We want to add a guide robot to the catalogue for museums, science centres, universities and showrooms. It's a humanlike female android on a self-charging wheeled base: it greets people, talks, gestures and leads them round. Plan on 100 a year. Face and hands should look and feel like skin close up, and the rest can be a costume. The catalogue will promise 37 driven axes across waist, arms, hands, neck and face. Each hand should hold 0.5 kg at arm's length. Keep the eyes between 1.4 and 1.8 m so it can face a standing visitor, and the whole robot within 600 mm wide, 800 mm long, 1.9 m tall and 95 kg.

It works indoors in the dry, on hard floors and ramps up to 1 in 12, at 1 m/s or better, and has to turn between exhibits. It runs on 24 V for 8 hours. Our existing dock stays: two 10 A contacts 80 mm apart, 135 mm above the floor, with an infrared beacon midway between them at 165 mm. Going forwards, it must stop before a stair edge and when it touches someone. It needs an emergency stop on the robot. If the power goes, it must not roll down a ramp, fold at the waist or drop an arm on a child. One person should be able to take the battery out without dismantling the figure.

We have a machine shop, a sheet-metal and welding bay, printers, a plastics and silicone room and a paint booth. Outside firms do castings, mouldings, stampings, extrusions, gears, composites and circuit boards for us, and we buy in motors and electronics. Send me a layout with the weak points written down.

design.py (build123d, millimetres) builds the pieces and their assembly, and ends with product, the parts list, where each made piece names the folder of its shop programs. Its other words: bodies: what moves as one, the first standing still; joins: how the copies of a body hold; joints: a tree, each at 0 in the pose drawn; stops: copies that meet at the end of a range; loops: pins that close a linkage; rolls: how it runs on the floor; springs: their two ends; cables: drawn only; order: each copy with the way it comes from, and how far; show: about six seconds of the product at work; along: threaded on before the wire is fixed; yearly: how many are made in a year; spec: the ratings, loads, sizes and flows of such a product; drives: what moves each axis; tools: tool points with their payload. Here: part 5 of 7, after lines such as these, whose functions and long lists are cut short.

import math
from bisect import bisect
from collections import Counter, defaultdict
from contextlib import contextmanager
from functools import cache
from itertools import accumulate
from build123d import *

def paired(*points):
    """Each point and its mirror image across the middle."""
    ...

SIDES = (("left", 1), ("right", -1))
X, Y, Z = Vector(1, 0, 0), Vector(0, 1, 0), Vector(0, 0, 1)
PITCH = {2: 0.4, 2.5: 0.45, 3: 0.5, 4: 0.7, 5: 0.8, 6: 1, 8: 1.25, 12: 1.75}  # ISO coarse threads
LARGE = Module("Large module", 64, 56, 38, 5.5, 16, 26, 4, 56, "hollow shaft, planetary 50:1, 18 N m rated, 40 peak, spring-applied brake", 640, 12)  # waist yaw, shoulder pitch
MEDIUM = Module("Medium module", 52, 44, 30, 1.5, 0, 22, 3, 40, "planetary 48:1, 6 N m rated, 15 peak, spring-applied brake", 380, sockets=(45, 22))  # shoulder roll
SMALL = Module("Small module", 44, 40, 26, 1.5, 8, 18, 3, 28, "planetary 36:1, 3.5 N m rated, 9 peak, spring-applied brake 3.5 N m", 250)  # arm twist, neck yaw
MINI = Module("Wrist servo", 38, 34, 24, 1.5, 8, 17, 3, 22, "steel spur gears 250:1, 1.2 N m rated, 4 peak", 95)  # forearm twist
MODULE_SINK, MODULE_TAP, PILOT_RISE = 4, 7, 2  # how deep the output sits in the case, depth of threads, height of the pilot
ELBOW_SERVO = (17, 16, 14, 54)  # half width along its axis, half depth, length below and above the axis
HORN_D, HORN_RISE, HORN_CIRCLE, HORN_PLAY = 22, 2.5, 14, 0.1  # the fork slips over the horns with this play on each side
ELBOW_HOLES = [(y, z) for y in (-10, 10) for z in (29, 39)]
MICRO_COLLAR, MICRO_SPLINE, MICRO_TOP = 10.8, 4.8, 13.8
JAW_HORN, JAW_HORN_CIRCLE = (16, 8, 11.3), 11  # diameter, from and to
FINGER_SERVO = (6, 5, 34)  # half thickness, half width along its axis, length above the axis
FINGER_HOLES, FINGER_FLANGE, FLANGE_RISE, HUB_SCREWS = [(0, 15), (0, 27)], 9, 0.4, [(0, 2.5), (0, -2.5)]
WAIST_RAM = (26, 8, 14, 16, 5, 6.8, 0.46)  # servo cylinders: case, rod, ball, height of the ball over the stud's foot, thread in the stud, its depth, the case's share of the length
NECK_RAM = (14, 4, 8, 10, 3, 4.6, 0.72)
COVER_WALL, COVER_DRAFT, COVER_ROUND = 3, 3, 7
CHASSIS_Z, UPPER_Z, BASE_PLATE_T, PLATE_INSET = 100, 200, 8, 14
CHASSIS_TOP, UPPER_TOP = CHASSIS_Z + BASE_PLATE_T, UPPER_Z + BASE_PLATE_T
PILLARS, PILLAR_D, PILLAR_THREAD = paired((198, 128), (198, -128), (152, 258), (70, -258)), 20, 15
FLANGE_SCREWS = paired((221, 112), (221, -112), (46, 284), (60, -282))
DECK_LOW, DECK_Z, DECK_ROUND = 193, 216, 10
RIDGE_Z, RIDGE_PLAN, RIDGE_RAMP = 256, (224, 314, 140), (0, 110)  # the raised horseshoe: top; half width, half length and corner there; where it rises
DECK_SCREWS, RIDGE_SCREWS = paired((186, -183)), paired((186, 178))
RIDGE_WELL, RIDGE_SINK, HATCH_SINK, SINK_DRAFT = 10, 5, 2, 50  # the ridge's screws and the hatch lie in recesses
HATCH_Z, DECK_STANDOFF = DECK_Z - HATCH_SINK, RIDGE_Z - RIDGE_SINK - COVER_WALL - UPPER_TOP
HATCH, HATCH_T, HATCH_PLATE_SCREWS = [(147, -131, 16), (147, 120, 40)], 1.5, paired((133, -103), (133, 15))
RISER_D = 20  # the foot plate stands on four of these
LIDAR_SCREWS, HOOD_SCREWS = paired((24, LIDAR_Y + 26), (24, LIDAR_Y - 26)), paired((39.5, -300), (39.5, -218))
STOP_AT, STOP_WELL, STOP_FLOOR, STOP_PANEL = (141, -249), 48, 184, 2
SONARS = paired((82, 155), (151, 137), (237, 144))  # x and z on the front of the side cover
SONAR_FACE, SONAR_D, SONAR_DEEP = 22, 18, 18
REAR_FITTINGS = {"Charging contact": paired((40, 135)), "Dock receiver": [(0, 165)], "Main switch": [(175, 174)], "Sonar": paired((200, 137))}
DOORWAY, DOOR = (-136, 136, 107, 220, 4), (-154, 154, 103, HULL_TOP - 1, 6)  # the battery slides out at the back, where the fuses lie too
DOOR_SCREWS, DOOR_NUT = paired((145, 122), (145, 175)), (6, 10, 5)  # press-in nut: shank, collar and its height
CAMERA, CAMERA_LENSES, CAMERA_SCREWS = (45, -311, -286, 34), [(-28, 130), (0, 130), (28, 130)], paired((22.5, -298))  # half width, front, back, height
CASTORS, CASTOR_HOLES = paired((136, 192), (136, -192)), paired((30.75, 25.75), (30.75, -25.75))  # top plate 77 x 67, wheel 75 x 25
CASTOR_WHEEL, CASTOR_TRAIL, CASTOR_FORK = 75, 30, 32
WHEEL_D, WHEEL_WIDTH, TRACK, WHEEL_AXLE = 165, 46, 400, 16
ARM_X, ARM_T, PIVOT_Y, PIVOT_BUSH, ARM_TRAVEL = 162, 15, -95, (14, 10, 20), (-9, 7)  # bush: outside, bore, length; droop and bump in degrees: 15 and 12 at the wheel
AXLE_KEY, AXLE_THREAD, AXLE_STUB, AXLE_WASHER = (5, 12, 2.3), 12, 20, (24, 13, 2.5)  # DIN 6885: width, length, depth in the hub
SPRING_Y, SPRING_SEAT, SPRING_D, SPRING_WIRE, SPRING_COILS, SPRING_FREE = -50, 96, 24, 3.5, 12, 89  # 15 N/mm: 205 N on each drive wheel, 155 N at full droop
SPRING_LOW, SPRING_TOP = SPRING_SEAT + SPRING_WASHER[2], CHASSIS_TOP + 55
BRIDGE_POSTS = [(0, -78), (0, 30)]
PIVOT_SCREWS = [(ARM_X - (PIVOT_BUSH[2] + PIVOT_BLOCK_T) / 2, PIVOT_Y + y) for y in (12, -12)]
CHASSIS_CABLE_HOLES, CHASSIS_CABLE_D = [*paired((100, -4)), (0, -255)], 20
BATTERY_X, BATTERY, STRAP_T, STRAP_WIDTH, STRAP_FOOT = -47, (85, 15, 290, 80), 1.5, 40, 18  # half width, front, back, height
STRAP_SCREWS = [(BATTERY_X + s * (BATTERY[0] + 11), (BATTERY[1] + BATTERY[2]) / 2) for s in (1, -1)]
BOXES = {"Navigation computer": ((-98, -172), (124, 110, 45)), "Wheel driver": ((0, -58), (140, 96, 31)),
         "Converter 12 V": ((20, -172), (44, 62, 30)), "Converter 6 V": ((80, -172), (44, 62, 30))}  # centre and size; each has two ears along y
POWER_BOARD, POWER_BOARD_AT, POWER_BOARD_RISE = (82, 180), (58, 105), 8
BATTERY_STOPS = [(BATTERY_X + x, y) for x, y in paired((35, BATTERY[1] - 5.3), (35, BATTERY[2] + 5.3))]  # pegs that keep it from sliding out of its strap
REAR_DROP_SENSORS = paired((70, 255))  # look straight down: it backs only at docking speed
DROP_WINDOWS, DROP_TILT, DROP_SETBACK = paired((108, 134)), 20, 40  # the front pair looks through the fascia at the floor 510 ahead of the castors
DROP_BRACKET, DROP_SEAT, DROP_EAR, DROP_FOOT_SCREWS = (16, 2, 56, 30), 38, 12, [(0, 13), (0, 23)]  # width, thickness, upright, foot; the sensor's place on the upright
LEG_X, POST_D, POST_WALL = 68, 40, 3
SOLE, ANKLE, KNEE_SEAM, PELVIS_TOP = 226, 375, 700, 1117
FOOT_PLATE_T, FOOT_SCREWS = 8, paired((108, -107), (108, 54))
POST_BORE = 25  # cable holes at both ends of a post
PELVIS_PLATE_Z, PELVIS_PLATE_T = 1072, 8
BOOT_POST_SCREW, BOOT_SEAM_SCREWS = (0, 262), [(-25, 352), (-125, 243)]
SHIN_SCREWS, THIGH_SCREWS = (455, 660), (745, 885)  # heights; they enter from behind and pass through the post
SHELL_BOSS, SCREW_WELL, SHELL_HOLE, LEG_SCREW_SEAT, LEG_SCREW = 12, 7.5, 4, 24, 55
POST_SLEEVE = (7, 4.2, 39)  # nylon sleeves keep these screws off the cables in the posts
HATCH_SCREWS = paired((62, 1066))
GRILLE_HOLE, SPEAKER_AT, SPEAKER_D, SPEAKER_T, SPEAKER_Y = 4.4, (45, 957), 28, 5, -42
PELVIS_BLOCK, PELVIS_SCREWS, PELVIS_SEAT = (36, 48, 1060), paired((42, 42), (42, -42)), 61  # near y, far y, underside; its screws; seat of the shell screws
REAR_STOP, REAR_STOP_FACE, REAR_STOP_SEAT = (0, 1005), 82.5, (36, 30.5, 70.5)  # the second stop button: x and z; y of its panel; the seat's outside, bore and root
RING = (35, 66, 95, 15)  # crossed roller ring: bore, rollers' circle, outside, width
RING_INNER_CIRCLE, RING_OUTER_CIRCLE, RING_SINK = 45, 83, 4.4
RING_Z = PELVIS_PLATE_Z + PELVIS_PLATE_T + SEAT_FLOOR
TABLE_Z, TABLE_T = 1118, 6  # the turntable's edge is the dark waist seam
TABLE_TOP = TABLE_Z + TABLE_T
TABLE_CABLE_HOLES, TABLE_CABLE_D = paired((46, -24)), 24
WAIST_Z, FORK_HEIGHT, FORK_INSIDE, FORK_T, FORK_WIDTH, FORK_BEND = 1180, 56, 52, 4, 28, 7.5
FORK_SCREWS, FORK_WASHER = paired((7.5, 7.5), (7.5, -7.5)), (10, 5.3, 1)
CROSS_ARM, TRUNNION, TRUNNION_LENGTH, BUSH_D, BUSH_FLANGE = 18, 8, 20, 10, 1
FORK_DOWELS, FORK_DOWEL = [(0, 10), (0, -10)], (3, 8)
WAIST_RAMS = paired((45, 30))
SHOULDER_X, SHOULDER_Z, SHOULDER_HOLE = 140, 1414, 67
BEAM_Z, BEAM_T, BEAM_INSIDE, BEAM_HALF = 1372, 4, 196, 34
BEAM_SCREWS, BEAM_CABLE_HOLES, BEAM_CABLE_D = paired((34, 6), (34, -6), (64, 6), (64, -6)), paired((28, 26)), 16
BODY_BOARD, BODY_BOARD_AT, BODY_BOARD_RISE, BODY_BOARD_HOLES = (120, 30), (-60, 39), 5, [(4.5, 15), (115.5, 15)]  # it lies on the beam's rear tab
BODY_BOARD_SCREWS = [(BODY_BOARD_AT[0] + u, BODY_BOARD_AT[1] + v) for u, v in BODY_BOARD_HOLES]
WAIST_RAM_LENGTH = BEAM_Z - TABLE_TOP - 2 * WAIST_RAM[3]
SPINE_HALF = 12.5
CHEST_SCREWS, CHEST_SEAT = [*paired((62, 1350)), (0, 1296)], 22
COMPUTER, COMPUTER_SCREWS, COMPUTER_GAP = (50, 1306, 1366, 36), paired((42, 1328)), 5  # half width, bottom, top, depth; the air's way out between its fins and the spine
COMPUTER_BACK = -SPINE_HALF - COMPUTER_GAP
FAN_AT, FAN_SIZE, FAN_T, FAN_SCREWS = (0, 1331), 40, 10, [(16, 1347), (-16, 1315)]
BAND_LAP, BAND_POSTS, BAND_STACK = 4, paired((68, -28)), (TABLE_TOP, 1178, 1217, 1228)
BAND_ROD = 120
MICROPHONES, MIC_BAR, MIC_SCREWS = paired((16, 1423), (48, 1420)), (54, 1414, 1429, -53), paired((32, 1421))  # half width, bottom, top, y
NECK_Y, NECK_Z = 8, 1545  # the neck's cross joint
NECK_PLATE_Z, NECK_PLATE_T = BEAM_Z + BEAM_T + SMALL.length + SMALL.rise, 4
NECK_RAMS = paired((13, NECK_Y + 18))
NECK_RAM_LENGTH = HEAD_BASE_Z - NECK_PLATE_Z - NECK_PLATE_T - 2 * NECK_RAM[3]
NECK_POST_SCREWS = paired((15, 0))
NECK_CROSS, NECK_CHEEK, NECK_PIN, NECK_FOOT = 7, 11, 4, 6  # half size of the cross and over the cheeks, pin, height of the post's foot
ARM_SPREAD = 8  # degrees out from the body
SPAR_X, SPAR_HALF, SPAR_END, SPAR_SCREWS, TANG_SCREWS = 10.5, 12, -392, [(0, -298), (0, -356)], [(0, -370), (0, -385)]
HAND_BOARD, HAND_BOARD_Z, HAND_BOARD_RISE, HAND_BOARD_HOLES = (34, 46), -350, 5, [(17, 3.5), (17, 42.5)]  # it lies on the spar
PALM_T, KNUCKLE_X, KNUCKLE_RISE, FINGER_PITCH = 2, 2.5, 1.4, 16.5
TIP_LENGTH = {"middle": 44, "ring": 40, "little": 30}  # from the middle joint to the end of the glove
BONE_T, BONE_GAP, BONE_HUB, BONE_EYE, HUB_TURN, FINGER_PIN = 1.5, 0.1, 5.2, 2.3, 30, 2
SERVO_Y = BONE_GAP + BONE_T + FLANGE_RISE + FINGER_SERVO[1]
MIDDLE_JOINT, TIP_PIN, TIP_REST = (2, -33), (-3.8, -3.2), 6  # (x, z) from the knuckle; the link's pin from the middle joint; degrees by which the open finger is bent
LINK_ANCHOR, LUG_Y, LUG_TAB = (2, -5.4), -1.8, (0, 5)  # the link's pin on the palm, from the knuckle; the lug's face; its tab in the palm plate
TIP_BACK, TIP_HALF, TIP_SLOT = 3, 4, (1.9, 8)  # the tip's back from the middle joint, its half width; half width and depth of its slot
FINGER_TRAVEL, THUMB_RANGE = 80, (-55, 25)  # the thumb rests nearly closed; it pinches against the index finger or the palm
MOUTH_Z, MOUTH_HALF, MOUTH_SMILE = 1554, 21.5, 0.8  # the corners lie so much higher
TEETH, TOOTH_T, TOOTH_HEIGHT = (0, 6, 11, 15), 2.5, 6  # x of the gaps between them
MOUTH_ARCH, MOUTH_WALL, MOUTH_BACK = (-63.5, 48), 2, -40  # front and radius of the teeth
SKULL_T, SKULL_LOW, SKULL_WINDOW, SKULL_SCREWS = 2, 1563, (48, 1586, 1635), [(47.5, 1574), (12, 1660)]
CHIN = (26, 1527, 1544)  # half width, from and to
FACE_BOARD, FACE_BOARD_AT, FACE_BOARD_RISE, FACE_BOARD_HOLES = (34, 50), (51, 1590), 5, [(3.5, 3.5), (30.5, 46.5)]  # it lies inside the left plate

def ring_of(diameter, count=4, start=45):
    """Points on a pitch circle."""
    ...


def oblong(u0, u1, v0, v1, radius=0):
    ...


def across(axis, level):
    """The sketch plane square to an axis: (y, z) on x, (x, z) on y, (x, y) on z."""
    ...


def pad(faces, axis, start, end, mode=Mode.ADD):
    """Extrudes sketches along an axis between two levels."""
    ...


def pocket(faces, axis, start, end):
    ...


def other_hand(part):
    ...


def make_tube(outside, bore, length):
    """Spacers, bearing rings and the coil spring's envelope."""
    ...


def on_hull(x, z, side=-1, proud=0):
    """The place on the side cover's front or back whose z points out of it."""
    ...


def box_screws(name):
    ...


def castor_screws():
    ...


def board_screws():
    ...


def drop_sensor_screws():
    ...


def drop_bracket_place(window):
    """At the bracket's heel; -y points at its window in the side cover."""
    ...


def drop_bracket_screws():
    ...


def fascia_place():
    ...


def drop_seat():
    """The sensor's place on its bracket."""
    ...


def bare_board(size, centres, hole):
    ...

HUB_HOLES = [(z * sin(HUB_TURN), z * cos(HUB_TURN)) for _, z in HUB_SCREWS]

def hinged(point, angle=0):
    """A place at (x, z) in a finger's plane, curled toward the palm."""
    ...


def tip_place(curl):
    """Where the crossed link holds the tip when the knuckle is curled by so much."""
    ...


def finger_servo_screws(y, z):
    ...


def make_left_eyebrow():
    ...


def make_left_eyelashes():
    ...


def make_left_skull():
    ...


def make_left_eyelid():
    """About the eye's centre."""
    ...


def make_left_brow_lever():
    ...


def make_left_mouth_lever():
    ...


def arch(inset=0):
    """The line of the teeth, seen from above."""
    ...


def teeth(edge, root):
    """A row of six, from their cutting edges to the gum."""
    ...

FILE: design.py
@cache
def make_teeth():
    return teeth(0.3, 0.3 + TOOTH_HEIGHT)


def mouth_cup(lip, base):
    """Half of the mouth's hollow, open toward the lips; the teeth are glued along its front."""
    gum, width = MOUTH_Z + math.copysign(0.4 + TOOTH_HEIGHT, base - lip), TEETH[-1] + 1
    pad(oblong(-width, width, -100, MOUTH_BACK, 8) & arch(-0.4), "z", lip, base)
    pocket([oblong(MOUTH_WALL - width, width - MOUTH_WALL, -100, MOUTH_BACK - MOUTH_WALL, 8 - MOUTH_WALL), (arch(-1) - arch(TOOTH_T + 0.1)).face()], "z", lip, gum)


def make_palate():
    with BuildPart() as cup:
        mouth_cup(MOUTH_Z + 0.4, SKULL_LOW - 0.2)
    return cup.part


def make_mouth_floor():
    with BuildPart() as cup:
        mouth_cup(MOUTH_Z - 0.4, CHIN[2] + 0.2)
        pad(oblong(-10, 10, MOUTH_ARCH[0] + 6, MOUTH_BACK - 4, 6), "z", CHIN[2] + 1, MOUTH_Z - 3)
        chamfer(cup.edges().filter_by_position(Axis.Z, MOUTH_Z - 3.1, MOUTH_Z - 2.9), 1.5)
    return cup.part


def make_jaw_bearing_inner():
    return make_tube(4.3, 3, 3)


def make_jaw_bearing_outer():
    return make_tube(7, 4.5, 3)


def make_face_board():
    return bare_board(FACE_BOARD, FACE_BOARD_HOLES, 2.7)


def make_right_eyebrow():
    return other_hand(make_left_eyebrow())


def make_right_eyelashes():
    return other_hand(make_left_eyelashes())


def make_right_skull():
    return other_hand(make_left_skull())


def make_right_eyelid():
    return other_hand(make_left_eyelid())


def make_right_brow_lever():
    return other_hand(make_left_brow_lever())


def make_right_mouth_lever():
    return other_hand(make_left_mouth_lever())


# ---------------------------------------------------------------- where each copy sits, on which body, and when it goes in
WORLD = Location()
at, bodies, pieces = defaultdict(list), defaultdict(list, base=[]), {}
order, joins, joints, drives, loops, stops, springs, cables, tools, wheels = ([] for _ in range(10))
open_steps = [order]


def xyz(vector):
    return [round(v, 4) + 0.0 for v in Vector(vector)]


def spot(frame, *point):
    return xyz((frame * Pos(*point)).position)


def heading(frame, way):
    return xyz((frame * Pos(Vector(way))).position - frame.position)


def aimed(point, way, along=None):
    """A place whose z points along way, and whose x along the other direction."""
    return Plane(point, x_dir=along, z_dir=way).location


def copy_of(piece, place, body):
    at[piece].append(place)
    bodies[body].append(f"{piece}-{len(at[piece])}")
    return bodies[body][-1]


def step(names, way, travel, frame):
    """way: the side that it comes from, or a list of moves from its place outward."""
    route = {"path": [heading(frame, move) for move in way]} if isinstance(way, list) else {"from": heading(frame, way), "travel": travel}
    open_steps[-1].append({"put": names, **(route if open_steps[-1] else {})})
    return names


def put(piece, body, way=Z, travel=40, place=WORLD, frame=WORLD):
    """One copy, or with a list of places several that don't touch."""
    names = step([copy_of(piece, frame * p, body) for p in (place if isinstance(place, list) else [place])], way, travel, frame)
    return names if isinstance(place, list) else names[0]


def unit(parts, way=Z, travel=40, place=WORLD, frame=WORLD):
    """The fixed and the moving parts of one bought unit: (piece, body) each."""
    return step([copy_of(piece, frame * place, body) for piece, body in parts], way, travel, frame)


@contextmanager
def group(name, way=Z, travel=40, frame=WORLD):
    open_steps.append([])
    yield
    steps = open_steps.pop()
    open_steps[-1].append({"group": name, "steps": steps})
    step(["@" + name], way, travel, frame)


SCREW_KINDS = {"cap": ("Cap screw M", "ISO4762 M"), "button": ("Button screw M", "ISO7380 M"), "sunk": ("Countersunk screw M", "ISO10642 M"),
               "pan": ("Pan screw M", "ISO7045 M"), "tapping": ("Tapping screw ", "TAPPING ")}


def screws(kind, d, length, body, centres, axis, level, sign, frame=WORLD, depth=0):
    """Screws whose heads bear at level on an axis, and face its plus or minus side."""
    name, standard = (f"{words}{d}x{length}" for words in SCREW_KINDS[kind])
    pieces[name] = {"bought": standard}
    way = {"x": X, "y": Y, "z": Z}[axis] * sign
    return put(name, body, way, length + 2 + depth, [aimed(across(axis, level).from_local_coords(c), way) for c in centres], frame)


def dowel(d, length):
    pieces[f"Dowel {d}x{length}"] = {"bought": f"ISO2338 {d}x{length}"}
    return f"Dowel {d}x{length}"


def spacer(outside, bore, length, material="aluminium"):
    name = f"Spacer {outside}x{bore}x{length}"
    bought(name, f"spacer sleeve {outside} x {bore} x {length}, {material}", material, material, 0)
    return name


def fit_grommets(name, hole, plate, body, centres, face, way=Z):
    bought(name, f"nylon snap-in cable grommet for a {hole} mm hole", "pa6", "black plastic", 0)
    joins.extend([copy, plate, "snap"] for copy in put(name, body, way, 12, [aimed((x, y, face), way) for x, y in centres]))


def made(material, finish, *names):
    for name in names:
        pieces[name] = {"folder": name.lower().replace(" ", "_"), "material": material, "finish": finish}


def bought(name, sold_as, material, finish, grams, threads=()):
    pieces[name] = {"bought": sold_as, "material": material, "finish": finish, **({"grams": grams} if grams else {}), **({"threads": list(threads)} if threads else {})}


def threads(centres, d, axis, mouth, end, male=False):
    return [{"male": male, "d": d, "pitch": PITCH[d], "from": xyz(across(axis, mouth).from_local_coords(c)), "to": xyz(across(axis, end).from_local_coords(c))} for c in centres]


def both_hands(*names):
    return [f"{side.title()} {name}" for name in names for side, _ in SIDES]


def hinge(name, on, moves, point, axis, span=None, frame=WORLD, **more):
    joints.append({"name": name, "type": "hinge", "on": on, "moves": moves, "at": spot(frame, *point), "axis": heading(frame, axis), **({"range": list(span)} if span else {}), **more})


def drive(joint, by, rated, peak, speed, **more):
    drives.append({"joint": joint, "by": list(by), "rated": rated, "peak": peak, "speed": speed, **more})


def glued(name, *onto):
    joins.extend([name, other, "glue"] for other in onto)


def via(body, *points, frame=WORLD):
    return [(body, Vector(spot(frame, *point))) for point in points]


def cable(d, *runs, finish="black rubber"):
    """A cable through runs of points; at each point it heads from the one before to the one after."""
    stations = [station for run in runs for station in run]
    places = [stations[0][1], *(place for _, place in stations), stations[-1][1]]
    ways = [(after - here).normalized() + (here - before).normalized() if before != here != after else after - before for before, here, after in zip(places, places[1:], places[2:])]
    cables.append({"d": d, "finish": finish, "through": [[body, xyz(place), xyz(way.normalized())] for (body, place), way in zip(stations, ways)]})


def twin_lead(run):
    """A red and a black core side by side."""
    for s, colour in ((1, "red"), (-1, "black")):
        cable(1.1, [(body, place + X * s * 0.55) for body, place in run], finish=f"{colour} rubber")


WHITE, BLACK, GREY, TEAL, SKIN = "#ece6e2 paint", "#1e1f22 paint", "#a09a96 paint", "#6fd0cc paint", "#dba188 plastic"
ANODISED, RAW = "black anodised aluminium", "aluminium"

for m in (LARGE, MEDIUM, SMALL, MINI):
    sold_as = f"joint servo actuator {m.d} x {m.length}, 24 V, {m.rating}, magnetic encoder, CAN"
    bought(f"{m.name} case", sold_as, "aluminium", "black plastic", round(0.88 * m.grams), threads(ring_of(m.case_circle), 3, "z", *((0, -MODULE_TAP) if m is LARGE else (-m.length, MODULE_TAP - m.length))))
    bought(f"{m.name} output", sold_as, "steel", "steel", round(0.12 * m.grams), threads(ring_of(m.circle, 4, 0), m.thread, "z", m.rise, m.rise - MODULE_TAP))
sold_as = "bus servo 68 x 32 x 34, 24 V, steel spur gears 300:1, 2.8 N m rated, 10 peak, spring-applied brake 2.8 N m, 12-bit encoder"
bought("Elbow servo case", sold_as, "aluminium", "black plastic", 180, [t for s in (-1, 1) for t in threads(ELBOW_HOLES, 3, "x", s * ELBOW_SERVO[0], s * (ELBOW_SERVO[0] - MODULE_TAP))])
bought("Elbow servo output", sold_as, "steel", "blackened steel", 25, [t for s in (-1, 1) for t in threads(ring_of(HORN_CIRCLE), 2.5, "x", s * (ELBOW_SERVO[0] + HORN_RISE), s * (ELBOW_SERVO[0] - 2.5))])
sold_as = "hobby servo micro 13 g, metal gears, 0.18 N m"
bought("Micro servo case", sold_as, "pa6, glass-filled", "black plastic", 12.7)
bought("Micro servo output", sold_as, "brass", "brass", 0.69, threads([(0, 0)], 2, "z", MICRO_TOP, MICRO_TOP - 4))
sold_as = "micro worm gear servo 40 x 12 x 10 with output flange, 6 V 0.5 A, 0.3 N m, CAN"
bought("Finger servo case", sold_as, "steel", "steel", 17, threads(FINGER_HOLES, 2, "x", -FINGER_SERVO[0], FINGER_SERVO[0]))
bought("Finger servo output", sold_as, "steel", "steel", 0, threads(HUB_SCREWS, 2, "y", FINGER_SERVO[1] + FLANGE_RISE, FINGER_SERVO[1] - 4))
sold_as = "digital mini servo 35.5 x 15 x 29 with disc horn, steel gears, 6 V 2.5 A, 0.8 N m rated, 1.7 stall"
bought("Jaw servo case", sold_as, "aluminium", "black plastic", 38)
bought("Jaw servo output", sold_as, "aluminium", RAW, 0, threads(ring_of(JAW_HORN_CIRCLE), 2, "z", JAW_HORN[2], JAW_HORN[1]))
for name, ram, sold_as, grams in (("Waist ram", WAIST_RAM, "linear servo actuator 24 V, 700 N, 2 mm lead, self-locking, with ball ends", (260, 45)),
                                  ("Neck ram", NECK_RAM, "micro linear servo actuator 24 V, 120 N, self-locking, with ball ends", (42, 7))):
    bought(f"{name} case", sold_as, "aluminium", "black plastic", grams[0])
    bought(f"{name} rod", sold_as, "steel", "steel", grams[1])
    bought(f"{name} stud", sold_as, "steel", "steel", 0, threads([(0, 0)], ram[4], "z", -ram[3], ram[5] - ram[3]))


def fit_module(m, on, moves, place, way, travel=40, frame=WORLD):
    return unit([(f"{m.name} case", on), (f"{m.name} output", moves)], way, travel, place, frame)


def fit_rams(name, lower, upper, feet, length, stroke):
    """Two servo cylinders on ball studs: together they pitch the upper body, against each other they roll it."""
    found = []
    for (side, _), foot in zip(SIDES, feet):
        case, rod, head = f"{side} {name.lower()}", f"{side} {name.lower()} rod", Vector(foot) + Z * length
        names = [copy_of(f"{name} case", Pos(foot), case), copy_of(f"{name} rod", Pos(foot), rod), copy_of(f"{name} stud", Pos(foot), lower), copy_of(f"{name} stud", aimed(head, -Z), upper)]
        found.append(step(names, Z, 20, WORLD)[:2])
        joints.append({"name": f"{case} foot", "type": "ball", "on": lower, "moves": case, "at": xyz(foot), "axis": xyz(Z)})
        joints.append({"name": f"{case} stroke", "type": "slide", "on": case, "moves": rod, "at": xyz(Vector(foot) + Z * 0.6 * length), "axis": xyz(Z), "range": list(stroke)})
        loops.append({"between": [rod, upper], "type": "ball", "at": xyz(head), "axis": xyz(Z)})
    return found

made("mild steel S235", "black paint", "Chassis", "Upper plate", "Wheel arm", "Pivot block", "Spring bridge")
made("free-cutting steel 11SMnPb30", "zinc steel", "Pillar")
made("steel DC01", WHITE, "Hatch")
made("steel DC01", "zinc steel", "Battery strap", "Sensor bracket")
made("ABS", WHITE, "Side cover", "Deck", "Lidar hood", "Stop well")
made("PETG", WHITE, "Service door")
made("ABS", "black plastic", "Skirt")
made("acrylic", "#1b1c2a plastic", "Fascia")  # passes infrared
made("rubber EPDM", "#2b2a30 plastic", "Bumper")
made("spring steel", "steel", "Wheel spring")
made("FR4", "green", "Power board")
sold_as = "plate castor with a 75 mm polyurethane wheel, 100 high, 75 kg"
bought("Castor plate", sold_as, "zinc steel", "zinc steel", 153)
bought("Castor fork", sold_as, "zinc steel", "zinc steel", 194)
bought("Castor wheel", sold_as, "rubber", "grey", 87)
sold_as = "hub servo motor 6.5 inch, 24 V 150 W, 6 N m rated, 18 peak, with spring-applied brake 6 N m, encoder, keyed axle and tyre"
axle_end = TRACK / 2 - ARM_X + ARM_T / 2 + AXLE_STUB
bought("Hub motor stator", sold_as, "steel", "steel", 2100, threads([(0, 0)], AXLE_THREAD, "z", axle_end - AXLE_STUB, axle_end, True))
bought("Hub motor wheel", sold_as, "aluminium", "black rubber", 1450)
sold_as = "emergency stop button 22 mm, 30 mm head, twist release, 2 NC"
bought("Stop button body", sold_as, "pa6", "black plastic", 14, [{"male": True, "d": 22, "pitch": 1.5, "from": [0, 0, -13], "to": [0, 0, -0.5]}])
bought("Stop button head", sold_as, "pa6", "red plastic", 9)
bought("Stop button nut", sold_as, "pa6", "grey plastic", 4, [{"male": False, "d": 22, "pitch": 1.5, "from": [0, 0, -STOP_PANEL - 6], "to": [0, 0, -STOP_PANEL]}])
bought("Stop button contacts", sold_as, "pa6", "grey plastic", 28)
bought("Deck standoff", f"hexagon standoff M4 x {DECK_STANDOFF}, steel", "steel", "zinc steel", 0, threads([(0, 0)], 4, "z", 0, DECK_STANDOFF))
bought("Pivot bush", "sintered bronze bush 10 x 14 x 20", "sintered bronze", "bronze", 0)
bought("Pivot screw", "shoulder screw 10 x 20, M8, ISO 7379, 12.9", "alloy steel 12.9", "blackened steel", 26.6, threads([(0, 0)], 8, "z", -2.8, -13, True))
pieces["Axle nut"], pieces["Axle washer"] = {"bought": f"ISO7040 M{AXLE_THREAD}"}, {"bought": f"ISO7089 M{AXLE_THREAD}"}
bought("Axle key", "parallel key DIN6885 A 5 x 5 x 12, steel C45", "steel C45", "steel", 2.14)
bought("Seat washer", "large washer 8.4 x 24 x 2, steel", "steel", "zinc steel", 0)
bought("Door nut", "knurled press-in nut M4 with collar, brass", "brass", "brass", 0, threads([(0, 0)], 4, "z", 2.7, -DOOR_NUT[2]))
bought("Battery", "lithium iron phosphate battery pack 24 V 30 Ah, 60 A peak, with protection board and thermistor", "plastic", "blue plastic", 6500)
bought("Navigation computer", "navigation computer 124 x 110 x 45, 12 V 15 W, with inertial unit, CAN, USB, sensor inputs and a relay output", "aluminium", "black plastic", 700)
bought("Wheel driver", "two-channel hub motor servo driver 24 V, 2 x 15 A, with brake outputs and quick-stop input, CAN", "aluminium", "black plastic", 450)
bought("Converter 12 V", "DC converter 24 V to 12 V, 10 A", "aluminium", RAW, 160)
bought("Converter 6 V", "DC converter 24 V to 6 V, 10 A", "aluminium", RAW, 160)
bought("Lidar", "laser scanner 65 x 70 x 44, 5 V 2 W, USB", "plastic", "#26272c plastic", 150, threads(LIDAR_SCREWS, 3, "z", UPPER_TOP, UPPER_TOP + 8))
bought("Depth camera", "depth camera 90 x 25 x 34, 5 V 2 W, USB", "aluminium", "black plastic", 90, threads(CAMERA_SCREWS, 3, "z", CHASSIS_TOP, CHASSIS_TOP + 6))
bought("Sonar", "snap-in ultrasonic sensor 22 mm, 12 V", "plastic", "black plastic", 8)
bought("Drop sensor", "infrared time-of-flight drop sensor, range 1 m, 12 V", "plastic", "black plastic", 5)
bought("Charging contact", "snap-in charging contact 22 mm, 10 A", "brass", "brass", 0)
bought("Dock receiver", "snap-in infrared receiver 22 mm for the beacon of the charging dock, 12 V", "plastic", "black plastic", 8)
bought("Main switch", "snap-in latching switch 22 mm, 24 V, for the battery's enable input", "plastic", "grey plastic", 8)
bought("Light strip", "LED strip 6 x 2.5, blue, 12 V 8 W, self-adhesive", "PVC", "#2238f0 plastic", 30)
bought("Bumper switch", "ribbon switch 14 x 4, self-adhesive, 12 V", "PVC", "yellow plastic", 40)


def fit_drive_wheel(side, s):
    arm, wheel, axle, plane = f"{side} wheel arm", f"{side} wheel", WHEEL_D / 2, Pos(s * ARM_X, 0, 0)
    pivot, seat, inboard = Vector(s * (ARM_X - PIVOT_BUSH[2] / 2), PIVOT_Y, axle), (s * ARM_X, SPRING_Y), Vector(s * (ARM_X - ARM_T / 2), 0, axle)
    put("Pivot block", "base", -Z, 10, Pos(s * PIVOT_SCREWS[0][0], PIVOT_Y, 0))
    screws("cap", 6, 20, "base", [(s * x, y) for x, y in PIVOT_SCREWS], "z", CHASSIS_TOP, 1)
    with group(wheel, -Z, 100):
        motor = unit([("Hub motor stator", arm), ("Hub motor wheel", wheel)], place=aimed((s * TRACK / 2, 0, axle), -X * s, Z * s))
        put("Axle key", arm, Y, 10, aimed((s * ARM_X, WHEEL_AXLE / 2 - 3, axle), Y, X))
        with group(arm, -X * s, 45):
            link = put("Wheel arm", arm, place=plane)
            joins.append([put("Pivot bush", arm, X, 25, aimed(pivot + X * s * 0.1, X * s)), link, "press"])
            put("Seat washer", arm, Z, 10, Pos(*seat, SPRING_SEAT))
            screws("cap", 8, 16, arm, [seat], "z", SPRING_LOW, 1)  # the heads of this screw and of the one in the bridge centre the spring
        put("Axle washer", arm, -X * s, 25, aimed(inboard, -X * s))
        put("Axle nut", arm, -X * s, 25, aimed(inboard - X * s * AXLE_WASHER[2], -X * s))
    put("Pivot screw", "base", X * s, 40, aimed(pivot, X * s))
    spring = put("Wheel spring", "base", Z, 30, Pos(*seat, SPRING_LOW))
    spacers(12, 6.4, [(s * ARM_X, y) for _, y in BRIDGE_POSTS], CHASSIS_TOP, SPRING_TOP)
    with group(f"{side} spring bridge"):
        put("Spring bridge", "base", place=plane)
        screws("cap", 8, 10, "base", [seat], "z", SPRING_TOP, -1)
    screws("cap", 6, 70, "base", BRIDGE_POSTS, "z", SPRING_TOP + BASE_PLATE_T, 1, plane)
    hinge(arm, "base", arm, (s * ARM_X, PIVOT_Y, axle), X, ARM_TRAVEL)
    hinge(wheel, arm, wheel, (s * TRACK / 2, 0, axle), X)
    stops.extend({"joint": arm, "at": angle, "between": [link, "Chassis-1"]} for angle in ARM_TRAVEL)
    springs.append({"copy": spring, "from": [arm, [*seat, SPRING_LOW]], "to": ["base", [*seat, SPRING_TOP]]})
    drive(wheel, motor, 6, 18, 830, brake=True)  # 1.2 m/s, of which the controller allows 1; the two brakes stop it from there in 0.29 m and hold it on a slope of 1 in 6
    wheels.append([wheel, motor[1]])


def fit_castor(k, centre):
    fork, wheel, place = f"castor fork {k}", f"castor wheel {k}", Pos(*centre, CHASSIS_Z)
    axle = (centre[0], centre[1] + CASTOR_TRAIL, CASTOR_WHEEL / 2)
    names = step([copy_of("Castor plate", place, "base"), copy_of("Castor fork", place, fork), copy_of("Castor wheel", aimed(axle, X), wheel)], -Z, 70, WORLD)
    hinge(fork, "base", fork, (*centre, CHASSIS_Z - 10), Z)
    hinge(wheel, fork, wheel, axle, X)
    wheels.append([wheel, names[2]])


def spacers(outside, bore, centres, low, top, way=Z):
    put(spacer(outside, bore, top - low), "base", way, 10, [Pos(x, y, low) for x, y in centres])

def fit_base():
    fit_grommets("Chassis grommet", CHASSIS_CABLE_D, put("Chassis", "base"), "base", CHASSIS_CABLE_HOLES, CHASSIS_TOP)
    for side, s in SIDES:
        fit_drive_wheel(side, s)
    put("Pillar", "base", Z, 10, [Pos(x, y, CHASSIS_TOP) for x, y in PILLARS])
    screws("sunk", 6, 20, "base", PILLARS, "z", CHASSIS_Z, -1)
    put("Depth camera", "base")
    screws("sunk", 3, 12, "base", CAMERA_SCREWS, "z", CHASSIS_Z, -1)
    put("Drop sensor", "base", -Z, 10, [Pos(x, y, CHASSIS_Z) for x, y in REAR_DROP_SENSORS])
    screws("button", 3, 8, "base", drop_sensor_screws(), "z", CHASSIS_Z - 2, -1)
    for (side, _), window in zip(SIDES, DROP_WINDOWS):
        heel = drop_bracket_place(window)
        with group(f"{side} drop sensor"):
            put("Sensor bracket", "base", place=heel)
            put("Drop sensor", "base", -Z, 10, frame=heel * drop_seat().location)
            screws("button", 3, 5, "base", paired((DROP_EAR, 0)), "z", -2, -1, heel * drop_seat().location)
    screws("button", 3, 8, "base", drop_bracket_screws(), "z", CHASSIS_TOP + DROP_BRACKET[1], 1)
    for name in BOXES:
        put(name, "base", Z, 100)
        screws("cap", 4, 8, "base", box_screws(name), "z", CHASSIS_TOP + 2, 1)
    spacers(6, 3.2, board_screws(), CHASSIS_TOP, CHASSIS_TOP + POWER_BOARD_RISE)
    put("Power board", "base", Z, 100, Pos(*POWER_BOARD_AT, CHASSIS_TOP + POWER_BOARD_RISE))
    screws("cap", 3, 16, "base", board_screws(), "z", CHASSIS_TOP + POWER_BOARD_RISE + 1.6, 1)
    put("Battery strap", "base", Z, 100)
    screws("cap", 5, 8, "base", STRAP_SCREWS, "z", CHASSIS_TOP + STRAP_T, 1)
    cover = put("Side cover", "base", -Z, 200)
    put("Battery", "base", Y, 320)
    spacers(10, 5.3, BATTERY_STOPS, CHASSIS_TOP, CHASSIS_TOP + 15)
    screws("cap", 5, 20, "base", BATTERY_STOPS, "z", CHASSIS_TOP + 15, 1)
    with group("skirt", -Z, 110):
        skirt = put("Skirt", "base")
        with group("bumper", -Y, 40):
            bumper = put("Bumper", "base")
            glued(put("Bumper switch", "base", [Y * 4, -Z * 30]), bumper)
        glued(bumper, skirt)
    screws("button", 5, 12, "base", FLANGE_SCREWS, "z", CHASSIS_Z - 2 * COVER_WALL, -1)
    for k, centre in enumerate(CASTORS, 1):
        fit_castor(k, centre)
    screws("cap", 8, 10, "base", castor_screws(), "z", CHASSIS_Z - 2.5, -1, depth=90)
    glued(put("Light strip", "base", -Z, 9), cover)
    glued(put("Fascia", "base", -Y, 20, Plane(fascia_place().origin, x_dir=X, z_dir=fascia_place().z_dir).location), cover)
    for place in (on_hull(x, z, 1, -COVER_WALL - 0.08) for x, z in DOOR_SCREWS):
        joins.append([put("Door nut", "base", -place.z_dir, 6, place.location), cover, "press"])
    door = put("Service door", "base", Y)
    for x, z in DOOR_SCREWS:
        screws("button", 4, 10, "base", [(0, 0)], "z", COVER_WALL, 1, on_hull(x, z, 1).location)
    for name, side, places in [("Sonar", -1, SONARS), *((name, 1, places) for name, places in REAR_FITTINGS.items())]:
        for x, z in places:
            in_door = side > 0 and abs(x) < DOOR[1]
            place = on_hull(x, z, side, 0.02 + COVER_WALL * in_door)
            joins.append([put(name, "base", place.z_dir, SONAR_DEEP + 4, place.location), door if in_door else cover, "snap"])
    with group("upper plate", Z, 30):
        fit_grommets("Post grommet", POST_BORE, put("Upper plate", "base"), "base", paired((LEG_X, 0)), UPPER_TOP)
        put("Deck standoff", "base", Z, 10, [Pos(x, y, UPPER_TOP) for x, y in RIDGE_SCREWS])
        screws("cap", 4, 20, "base", RIDGE_SCREWS, "z", UPPER_Z, -1)
        put("Lidar", "base")
        screws("cap", 3, 14, "base", LIDAR_SCREWS, "z", UPPER_Z, -1)
        put("Lidar hood", "base", Z, 60)
        screws("tapping", 2.9, 16, "base", HOOD_SCREWS, "z", UPPER_Z, -1)
    screws("sunk", 6, 20, "base", PILLARS, "z", UPPER_TOP, 1)
    spacers(10, 4.3, DECK_SCREWS, UPPER_TOP, DECK_Z - COVER_WALL)
    spacers(10, 4.3, HATCH_PLATE_SCREWS, UPPER_TOP, HATCH_Z - COVER_WALL)
    with group("deck", Z, 130):
        deck, button = put("Deck", "base"), Pos(*STOP_AT, STOP_FLOOR)
        glued(put("Stop well", "base", Z, 40, Pos(*STOP_AT, 0)), deck)
        unit([("Stop button body", "base"), ("Stop button head", "stop button")], Z, 60, button)
        put("Stop button nut", "base", -Z, 20, button)
        put("Stop button contacts", "base", -Z, 20, button)
    joints.append({"name": "stop button", "type": "slide", "on": "base", "moves": "stop button", "at": [*STOP_AT, STOP_FLOOR + 9], "axis": xyz(-Z), "range": [0, 5]})
    screws("button", 4, 16, "base", DECK_SCREWS, "z", DECK_Z, 1)
    screws("button", 4, 16, "base", RIDGE_SCREWS, "z", RIDGE_Z - RIDGE_SINK, 1)
    put("Hatch", "base", Z, 10)
    screws("button", 4, 16, "base", HATCH_PLATE_SCREWS, "z", HATCH_Z + HATCH_T, 1)
    spacers(RISER_D, 6.4, FOOT_SCREWS, UPPER_TOP, SOLE - FOOT_PLATE_T)

made("mild steel S235", WHITE, "Foot plate", "Leg post", "Pelvis plate")
made("aluminium 6061-T6", RAW, "Pelvis block")
made("ABS", WHITE, "Pelvis front", "Pelvis back", *both_hands("outer boot", "inner boot", "knee shield"))
made("PETG", WHITE, *both_hands("shin front", "shin back", "thigh front", "thigh back"))  # so long a shell would warp in ABS
made("ABS", BLACK, *both_hands("outer shin panel", "calf panel", "inner shin panel", "knee plate", "hip disc", "pelvis insert"))
bought("Speaker", "flat voice loudspeaker, 28 mm, 8 ohm, 2 W", "steel", "black plastic", 6)


def fit_leg_frame():
    with group("leg frame", Z, 60):
        foot = put("Foot plate", "base")
        posts = put("Leg post", "base", Z, 40, [Pos(x, y) for x, y in paired((LEG_X, 0))])
        top = put("Pelvis plate", "base")
        joins.extend([post, plate, "weld"] for post in posts for plate in (foot, top))  # MIG fillets all round, in a jig that pins the posts by their cross holes
        fit_grommets("Post grommet", POST_BORE, foot, "base", paired((LEG_X, 0)), SOLE - FOOT_PLATE_T, -Z)
        fit_grommets("Post grommet", POST_BORE, top, "base", paired((LEG_X, 0)), PELVIS_PLATE_Z + PELVIS_PLATE_T)
    screws("sunk", 6, 25, "base", FOOT_SCREWS, "z", SOLE, 1)
    put("Pelvis block", "base", -Z, 10, [WORLD, Rot(0, 0, 180)])
    screws("cap", 4, 20, "base", PELVIS_SCREWS, "z", PELVIS_BLOCK[2], -1)


def fit_leg_shells():
    sleeve, reach = spacer(*POST_SLEEVE, "nylon"), POST_SLEEVE[2] / 2
    put(sleeve, "base", Y, 45, [aimed((s * LEG_X, -reach, z), Y) for _, s in SIDES for z in SHIN_SCREWS + THIGH_SCREWS])
    for side, s in SIDES:
        name, post = side.title(), Pos(s * LEG_X, 0, 0)
        put(sleeve, "base", X * s, 45, aimed((-reach, *BOOT_POST_SCREW), X), post)
        put(f"{name} inner boot", "base", [-X * s * 24, Z * 50, -Y * 120], place=post)
        put(f"{name} outer boot", "base", X * s, 40, post)
        screws("tapping", 3.5, LEG_SCREW, "base", [BOOT_POST_SCREW], "x", s * LEG_SCREW_SEAT, s, post)
        screws("tapping", 2.9, 13, "base", BOOT_SEAM_SCREWS, "x", s * 4, s, post, 20)
    for side, s in SIDES:
        name = side.title()
        shin_front = put(f"{name} shin front", "base", -Y, 80)
        shin_back = put(f"{name} shin back", "base", Y, 80)
        screws("tapping", 3.5, LEG_SCREW, "base", [(s * LEG_X, z) for z in SHIN_SCREWS], "y", LEG_SCREW_SEAT, 1)
        glued(put(f"{name} outer shin panel", "base", -Y, 70), shin_front)
        glued(put(f"{name} calf panel", "base", Y, 70), shin_back)
        glued(put(f"{name} inner shin panel", "base", -X * s, 24), shin_front)
        thigh_front = put(f"{name} thigh front", "base", -Y, 80)
        put(f"{name} thigh back", "base", Y, 80)
        screws("tapping", 3.5, LEG_SCREW, "base", [(s * LEG_X, z) for z in THIGH_SCREWS], "y", LEG_SCREW_SEAT, 1)
        for piece in ("knee shield", "knee plate"):
            glued(put(f"{name} {piece}", "base", -Y), thigh_front)
    with group("pelvis front", -Y, 100):
        front = put("Pelvis front", "base")
        for speaker in put("Speaker", "base", Y, 30, [aimed((x, SPEAKER_Y, z), Y) for x, z in paired(SPEAKER_AT)]):
            glued(speaker, front)
        for insert in both_hands("pelvis insert"):
            glued(put(insert, "base", -Y), front)
    with group("pelvis back", Y, 100):
        put("Pelvis back", "base")
        button = aimed((REAR_STOP[0], REAR_STOP_FACE, REAR_STOP[1]), Y, Z)
        unit([("Stop button body", "base"), ("Stop button head", "rear stop button")], Y, 60, button)
        put("Stop button nut", "base", -Y, 20, button)
        put("Stop button contacts", "base", -Y, 20, button)
    joints.append({"name": "rear stop button", "type": "slide", "on": "base", "moves": "rear stop button", "at": [REAR_STOP[0], REAR_STOP_FACE + 9, REAR_STOP[1]], "axis": xyz(-Y), "range": [0, 5]})
    for sign in (-1, 1):
        screws("button", 4, 25, "base", HATCH_SCREWS, "y", sign * PELVIS_SEAT, sign)
    for side, s in SIDES:
        glued(put(f"{side.title()} hip disc", "base", X * s, 20), front)

made("mild steel S235", "black paint", "Turntable")
made("structural steel S355", "zinc steel", "Waist fork")
made("mild steel S235", "zinc steel", "Shoulder beam")
made("steel C45", "blackened steel", "Waist cross")
made("aluminium 6061-T6", RAW, "Ring seat", "Waist hub", "Spine", "Neck plate", "Neck post", "Head fork")
made("FR4", "green", "Body board")
made("brass C360", "brass", "Neck cross")
made("ABS", WHITE, "Lower band", "Middle band", "Upper band", "Chest shell", "Back shell")
made("ABS", BLACK, "Lower band trim", "Middle band trim", "Upper band trim", "Belly panel", "Sternum inlay", "Yoke front", "Yoke back", *both_hands("chest vent"))
made("ABS", GREY, "Breast plate")
made("ABS", TEAL, *both_hands("collar insert"))
sold_as = "bolted crossed roller bearing 35 x 95 x 15, static 22.3 kN"
bought("Ring bearing outer", sold_as, "bearing steel", "ground steel", 371)
bought("Ring bearing inner", sold_as, "bearing steel", "ground steel", 249, threads(ring_of(RING_INNER_CIRCLE, 8), 4, "z", RING[3], 0))
pieces["Turntable"]["threads"] = threads(BAND_POSTS, 4, "z", TABLE_TOP, TABLE_Z)
pieces["Band rod"], pieces["Band nut"] = {"bought": f"ROD M4x{BAND_ROD}"}, {"bought": "ISO4032 M4"}
pieces["Fork washer"] = {"bought": "ISO7089 M5"}
bought("Trunnion bush", "flanged sintered bronze bush 8 x 10 x 5", "sintered bronze", "bronze", 0)
bought("Cross shim", "shim ring 8 x 14 x 0.5, steel, DIN 988", "steel", "steel", 0)
bought("Drive pin", "shoulder screw 5 x 25, M4, 12.9", "alloy steel 12.9", "blackened steel", 0, threads([(0, 0)], 4, "z", 0, -6, True))
bought("Dialogue computer", "embedded computer 100 x 60 x 36, 12 V 25 W, with CAN master, I2C, USB and audio amplifier", "aluminium", "black plastic", 380)
bought("Fan", "fan 40 x 10, 12 V 1 W", "plastic", "black plastic", 14)
bought("Microphone array", "linear four-microphone array, USB, 5 V", "FR4", "green plastic", 7)


def fit_fork_dowels(seat, body, frame):
    joins.extend([pin, seat, "press"] for pin in put(dowel(*FORK_DOWEL), body, Z, 10, [Pos(x, y, FORK_T - FORK_DOWEL[1]) for x, y in FORK_DOWELS], frame))


def fit_waist():
    with group("yaw drive", Z, 75):
        put("Ring seat", "base")
        yaw = fit_module(LARGE, "base", "waist", Pos(0, 0, PELVIS_PLATE_Z), -Z, 40)
        screws("sunk", 3, 14, "base", ring_of(LARGE.case_circle), "z", RING_Z - 1, 1)
    unit([("Ring bearing outer", "base"), ("Ring bearing inner", "waist")], Z, 40, Pos(0, 0, RING_Z))
    screws("cap", 4, 20, "base", ring_of(RING_OUTER_CIRCLE), "z", RING_Z + RING[3] - RING_SINK, 1)
    put("Waist hub", "waist")
    put("Drive pin", "waist", Z, 50, [Pos(x, y, PELVIS_PLATE_Z + LARGE.rise) for x, y in ring_of(LARGE.circle, 4, 0)])
    hinge("waist yaw", "base", "waist", (0, 0, RING_Z), Z, (-30, 30))
    hinge("waist pitch", "waist", "waist cross", (0, 0, WAIST_Z), X, (-5, 20))
    hinge("waist roll", "waist cross", "chest", (0, 0, WAIST_Z), Y, (-10, 10))  # the controller keeps pitch and roll together within an ellipse
    with group("turntable"):
        table = put("Turntable", "waist")
        fit_grommets("Turntable grommet", TABLE_CABLE_D, table, "waist", TABLE_CABLE_HOLES, TABLE_TOP)
        fit_fork_dowels(table, "waist", Pos(0, 0, TABLE_TOP))
        rams = fit_rams("Waist ram", "waist", "chest", [(x, y, TABLE_TOP + WAIST_RAM[3]) for x, y in WAIST_RAMS], WAIST_RAM_LENGTH, (-14, 24))
        screws("cap", 5, 12, "waist", WAIST_RAMS, "z", TABLE_Z, -1)
    screws("sunk", 4, 35, "waist", ring_of(RING_INNER_CIRCLE), "z", TABLE_TOP, 1)
    drive("waist yaw", yaw, 18, 40, 40, brake=True)
    drive("waist pitch", rams[0], 40, 55, 30, **{"with": "waist roll"})  # 2 x 700 N on a lever of 30
    drive("waist roll", rams[1], 50, 70, 30, **{"with": "waist pitch"})  # 2 x 700 N on a lever of 45
    centre = Vector(0, 0, WAIST_Z)

    def fit_bushes(fork, body, axis):
        for s in (-1, 1):
            joins.append([put("Trunnion bush", body, -axis * s, 8, aimed(centre + axis * s * FORK_INSIDE / 2, axis * s)), fork, "press"])

    def fit_trunnions(axis):
        for s in (-1, 1):
            put("Cross shim", "waist cross", Z if axis == X else -Z, 24, aimed(centre + axis * s * (FORK_INSIDE / 2 - BUSH_FLANGE - 0.05), -axis * s))
            joins.append([put(dowel(TRUNNION, TRUNNION_LENGTH), "waist cross", axis * s, 24, aimed(centre + axis * s * (FORK_INSIDE / 2 + FORK_T), -axis * s)), cross, "press"])

    fork = put("Waist fork", "waist", Z, 40, Pos(0, 0, TABLE_TOP))
    put("Fork washer", "waist", Z, 12, [Pos(x, y, TABLE_TOP + FORK_T) for x, y in FORK_SCREWS])
    screws("cap", 5, 10, "waist", FORK_SCREWS, "z", TABLE_TOP + FORK_T + FORK_WASHER[2], 1)
    fit_bushes(fork, "waist", X)
    cross = put("Waist cross", "waist cross", Z, 40, Pos(centre))
    fit_trunnions(X)
    with group("spine", Z, 60):
        under = aimed((0, 0, WAIST_Z + FORK_HEIGHT), -Z, Y)
        fit_fork_dowels(put("Spine", "chest"), "chest", under)
        fork = put("Waist fork", "chest", -Z, 20, under)
        screws("cap", 5, 16, "chest", FORK_SCREWS, "z", WAIST_Z + FORK_HEIGHT - FORK_T, -1)
        fit_bushes(fork, "chest", Y)
    fit_trunnions(Y)
    put("Band rod", "waist", Z, 10, [Pos(x, y, TABLE_Z + BAND_ROD) for x, y in BAND_POSTS])
    for name in ("Lower band", "Middle band", "Upper band"):
        with group(name.lower(), Z, 260):
            ring = put(name, "waist")
            for trim in [f"{name} trim"] + ["Belly panel"] * (name == "Upper band"):
                glued(put(trim, "waist", -Y), ring)
    put("Band nut", "waist", Z, 15, [Pos(x, y, BAND_STACK[-1]) for x, y in BAND_POSTS])


def fit_chest_frame():
    top = BEAM_Z + BEAM_T
    with group("shoulder beam"):
        beam = put("Shoulder beam", "chest", place=Pos(0, 0, BEAM_Z))
        fit_grommets("Beam grommet", BEAM_CABLE_D, beam, "chest", BEAM_CABLE_HOLES, top)
        module = fit_module(SMALL, "chest", "neck", Pos(0, NECK_Y, NECK_PLATE_Z - SMALL.rise), Z)
        screws("cap", 3, 10, "chest", [(x, NECK_Y + y) for x, y in ring_of(SMALL.case_circle)], "z", BEAM_Z, -1)
        hinge("neck yaw", "chest", "neck", (0, NECK_Y, NECK_PLATE_Z), Z, (-35, 35))
        drive("neck yaw", module, 3.5, 9, 90, brake=True)
    screws("cap", 5, 16, "chest", BEAM_SCREWS, "z", top, 1)
    screws("cap", 5, 10, "chest", WAIST_RAMS, "z", top, 1)
    for side, s in SIDES:
        module = fit_module(LARGE, "chest", f"{side} shoulder", aimed((s * BEAM_INSIDE / 2, 0, SHOULDER_Z), X * s, Y * s), [-X * s * 10, Z * 80])
        at["Large module output"][-1] *= Rot(0, 0, 45)
        screws("sunk", 3, 10, "chest", [(y, SHOULDER_Z + z) for y, z in ring_of(LARGE.case_circle)], "x", s * (BEAM_INSIDE / 2 + BEAM_T), s)
        hinge(f"{side} shoulder pitch", "chest", f"{side} shoulder", (s * BEAM_INSIDE / 2, 0, SHOULDER_Z), -X, (-40, 130))
        drive(f"{side} shoulder pitch", module, 18, 40, 90, brake=True)
    put(spacer(6, 3.2, BODY_BOARD_RISE), "chest", Z, 10, [Pos(x, y, top) for x, y in BODY_BOARD_SCREWS])
    put("Body board", "chest", Z, 100, Pos(*BODY_BOARD_AT, top + BODY_BOARD_RISE))
    screws("cap", 3, 10, "chest", BODY_BOARD_SCREWS, "z", top + BODY_BOARD_RISE + 1.6, 1)
    put("Fan", "chest", Y, 60)
    screws("cap", 3, 16, "chest", FAN_SCREWS, "y", SPINE_HALF + FAN_T, 1)


def fit_neck():
    axis, centre, top = Pos(0, NECK_Y, 0), Vector(0, NECK_Y, NECK_Z), NECK_PLATE_Z + NECK_PLATE_T
    hinge("neck pitch", "neck", "neck cross", centre, X, (-27, 27))
    hinge("neck roll", "neck cross", "head", centre, Y, (-25, 25))
    with group("neck plate"):
        put("Neck plate", "neck", place=axis * Pos(0, 0, NECK_PLATE_Z))
        rams = fit_rams("Neck ram", "neck", "head", [(x, y, top + NECK_RAM[3]) for x, y in NECK_RAMS], NECK_RAM_LENGTH, (-15, 15))
        screws("sunk", 3, 8, "neck", NECK_RAMS, "z", NECK_PLATE_Z, -1)
    drive("neck pitch", rams[0], 4, 6, 60, **{"with": "neck roll"})  # 2 x 120 N on a lever of 18
    drive("neck roll", rams[1], 3, 4.5, 60, **{"with": "neck pitch"})  # 2 x 120 N on a lever of 13
    screws("sunk", 3, 10, "neck", ring_of(SMALL.circle, 4, 0), "z", top, 1, axis)
    post = put("Neck post", "neck", place=Pos(centre))
    screws("cap", 3, 10, "neck", NECK_POST_SCREWS, "z", top + NECK_FOOT, 1, axis)
    put("Neck cross", "neck cross", place=Pos(centre))
    for s in (-1, 1):
        joins.append([put(dowel(NECK_PIN, 8), "neck", X * s, 12, aimed(centre + X * s * NECK_CHEEK, -X * s)), post, "press"])
    fork = put("Head fork", "head", place=Pos(centre))
    for s in (-1, 1):
        joins.append([put(dowel(NECK_PIN, 8), "head", Y * s, 12, aimed(centre + Y * s * NECK_CHEEK, -Y * s)), fork, "press"])
    put(spacer(10, 4.3, COMPUTER_GAP), "chest", -Y, 10, [aimed((x, COMPUTER_BACK, z), Y) for x, z in COMPUTER_SCREWS])
    put("Dialogue computer", "chest", -Y, 60)
    screws("cap", 4, 50, "chest", COMPUTER_SCREWS, "y", COMPUTER_BACK - COMPUTER[3], -1)


def fit_chest_shells():
    with group("chest front", -Y, 130):
        shell = put("Chest shell", "chest")
        put("Microphone array", "chest", Y)
        screws("tapping", 2.2, 6.5, "chest", MIC_SCREWS, "y", MIC_BAR[3] + 1.6, 1)
        for name in ("Breast plate", "Sternum inlay", *both_hands("chest vent")):
            glued(put(name, "chest", -Y), shell)
        yoke = put("Yoke front", "chest", Z)
        glued(yoke, shell)
        for name in both_hands("collar insert"):
            glued(put(name, "chest", -Y), yoke)
    with group("chest back", Y, 130):
        shell = put("Back shell", "chest")
        glued(put("Yoke back", "chest", Z), shell)
    screws("tapping", 3.5, 50, "chest", CHEST_SCREWS, "y", CHEST_SEAT, 1)

made("aluminium 5052-H32", ANODISED, "Roll fork", "Upper arm bracket", "Elbow bracket")
made("aluminium 6061-T6", RAW, "Forearm spar")
made("structural steel S355", "blackened steel", "Shoulder link", "Palm plate", "Knuckle lug")
made("FR4", "green", "Hand board")
made("free-cutting steel 11SMnPb30", "steel", "Idler sleeve")
made("stainless steel 304", "stainless steel", "Thumb arm", "Thumb bone", "Finger bone", "Finger link")
made("ABS", BLACK, *both_hands("shoulder cap", "deltoid front", "deltoid back"))
made("ABS", WHITE, *both_hands("deltoid ring", "outer upper arm", "inner upper arm", "outer forearm", "inner forearm"))
made("ABS", "black plastic", "Wrist plug", *(f"{size.title()} tip" for size in TIP_LENGTH))
made("silicone", SKIN, *both_hands("glove"))  # Shore 00-30
pieces["Idler bearing inner"] = pieces["Idler bearing outer"] = {"bought": "BEARING 686"}
HAND_BOARD_PLACE = aimed((SPAR_X - HAND_BOARD_RISE, HAND_BOARD[0] / 2, HAND_BOARD_Z), -X, -Y)


def arm_frame(s):
    return Pos(s * SHOULDER_X, 0, SHOULDER_Z) * Rot(0, -s * ARM_SPREAD, 0)


def handed(place, s, flat="y"):
    """A place in the left hand, or its mirror image in the right, where the same piece lies turned over; flat: the axis along which the piece is symmetric."""
    x, z, origin = (Vector(s * u, v, w) for u, v, w in (Plane(place).x_dir, Plane(place).z_dir, place.position))
    return aimed(origin, z, x * (s if flat == "x" else 1))


def finger_servo(on, moves, way, place, frame, turn):
    """turn: degrees by which its flange stands turned."""
    servo = unit([("Finger servo case", on), ("Finger servo output", moves)], way, 20, place, frame)
    at["Finger servo output"][-1] *= Rot(0, turn, 0)
    return servo


def fit_finger(side, s, lug, finger, y, z, size, rest):
    """The servo turns the bone at the knuckle; the link bends the middle joint by about as much again."""
    arm, palm, name, knuckle = arm_frame(s), f"{side} forearm", f"{side} {finger}", Pos(KNUCKLE_X, y, z)
    tip, offset, glove = knuckle * tip_place(rest), Y * (BONE_GAP + BONE_T / 2), f"{side.title()} glove-1"
    anchor, pin, joint, root = (handed(place, s).position for place in (knuckle * hinged(LINK_ANCHOR), tip * hinged(TIP_PIN), tip, knuckle))
    with group(f"{name} finger", -X * s, 20, arm):
        servo = finger_servo(palm, name, Y, Pos(root + Y * SERVO_Y) * Rot(0, 0, 180), arm, -s * (rest + HUB_TURN))
        bone = handed(knuckle * Pos(offset) * Rot(0, rest, 0), s)
        put("Finger bone", name, -Y, 10, bone, arm)
        screws("pan", 2, 5, name, HUB_HOLES, "y", -s * BONE_T / 2, -s, arm * bone)
        with group(f"{name} tip", -Z, 15, arm):
            put("Finger link", f"{name} link", place=aimed(anchor - offset, pin - anchor, Y.cross(pin - anchor)), frame=arm)
            end = put(f"{size.title()} tip", f"{name} tip", -Z, 15, handed(tip, s), arm)
            pins = [put(dowel(FINGER_PIN, 2 * TIP_HALF), f"{name} tip", -Y, 10, aimed(pin - Y * TIP_HALF, Y), arm)]
        pins.append(put(dowel(FINGER_PIN, 2 * TIP_HALF), f"{name} tip", -Y, 10, aimed(joint - Y * TIP_HALF, Y), arm))
    joins.extend([copy, end, "press"] for copy in pins)
    screws("pan", 2, 8, palm, finger_servo_screws(y, z), "x", s * SPAR_X, s, arm)
    joins.append([put(dowel(FINGER_PIN, 4), palm, [-Y * 5, -X * s * 20], place=aimed(anchor - Y * BONE_GAP, -Y), frame=arm), lug, "press"])
    hinge(f"{name} curl", palm, name, root, Y * s, (-rest, FINGER_TRAVEL - rest), arm, flexes=glove)
    hinge(f"{name} middle joint", name, f"{name} tip", joint + offset, Y * s, frame=arm)
    hinge(f"{name} link", f"{name} tip", f"{name} link", pin - offset, Y * s, frame=arm)
    loops.append({"between": [f"{name} link", palm], "at": spot(arm, *(anchor - offset)), "axis": heading(arm, Y)})
    drive(f"{name} curl", servo, 0.3, 0.5, 90)
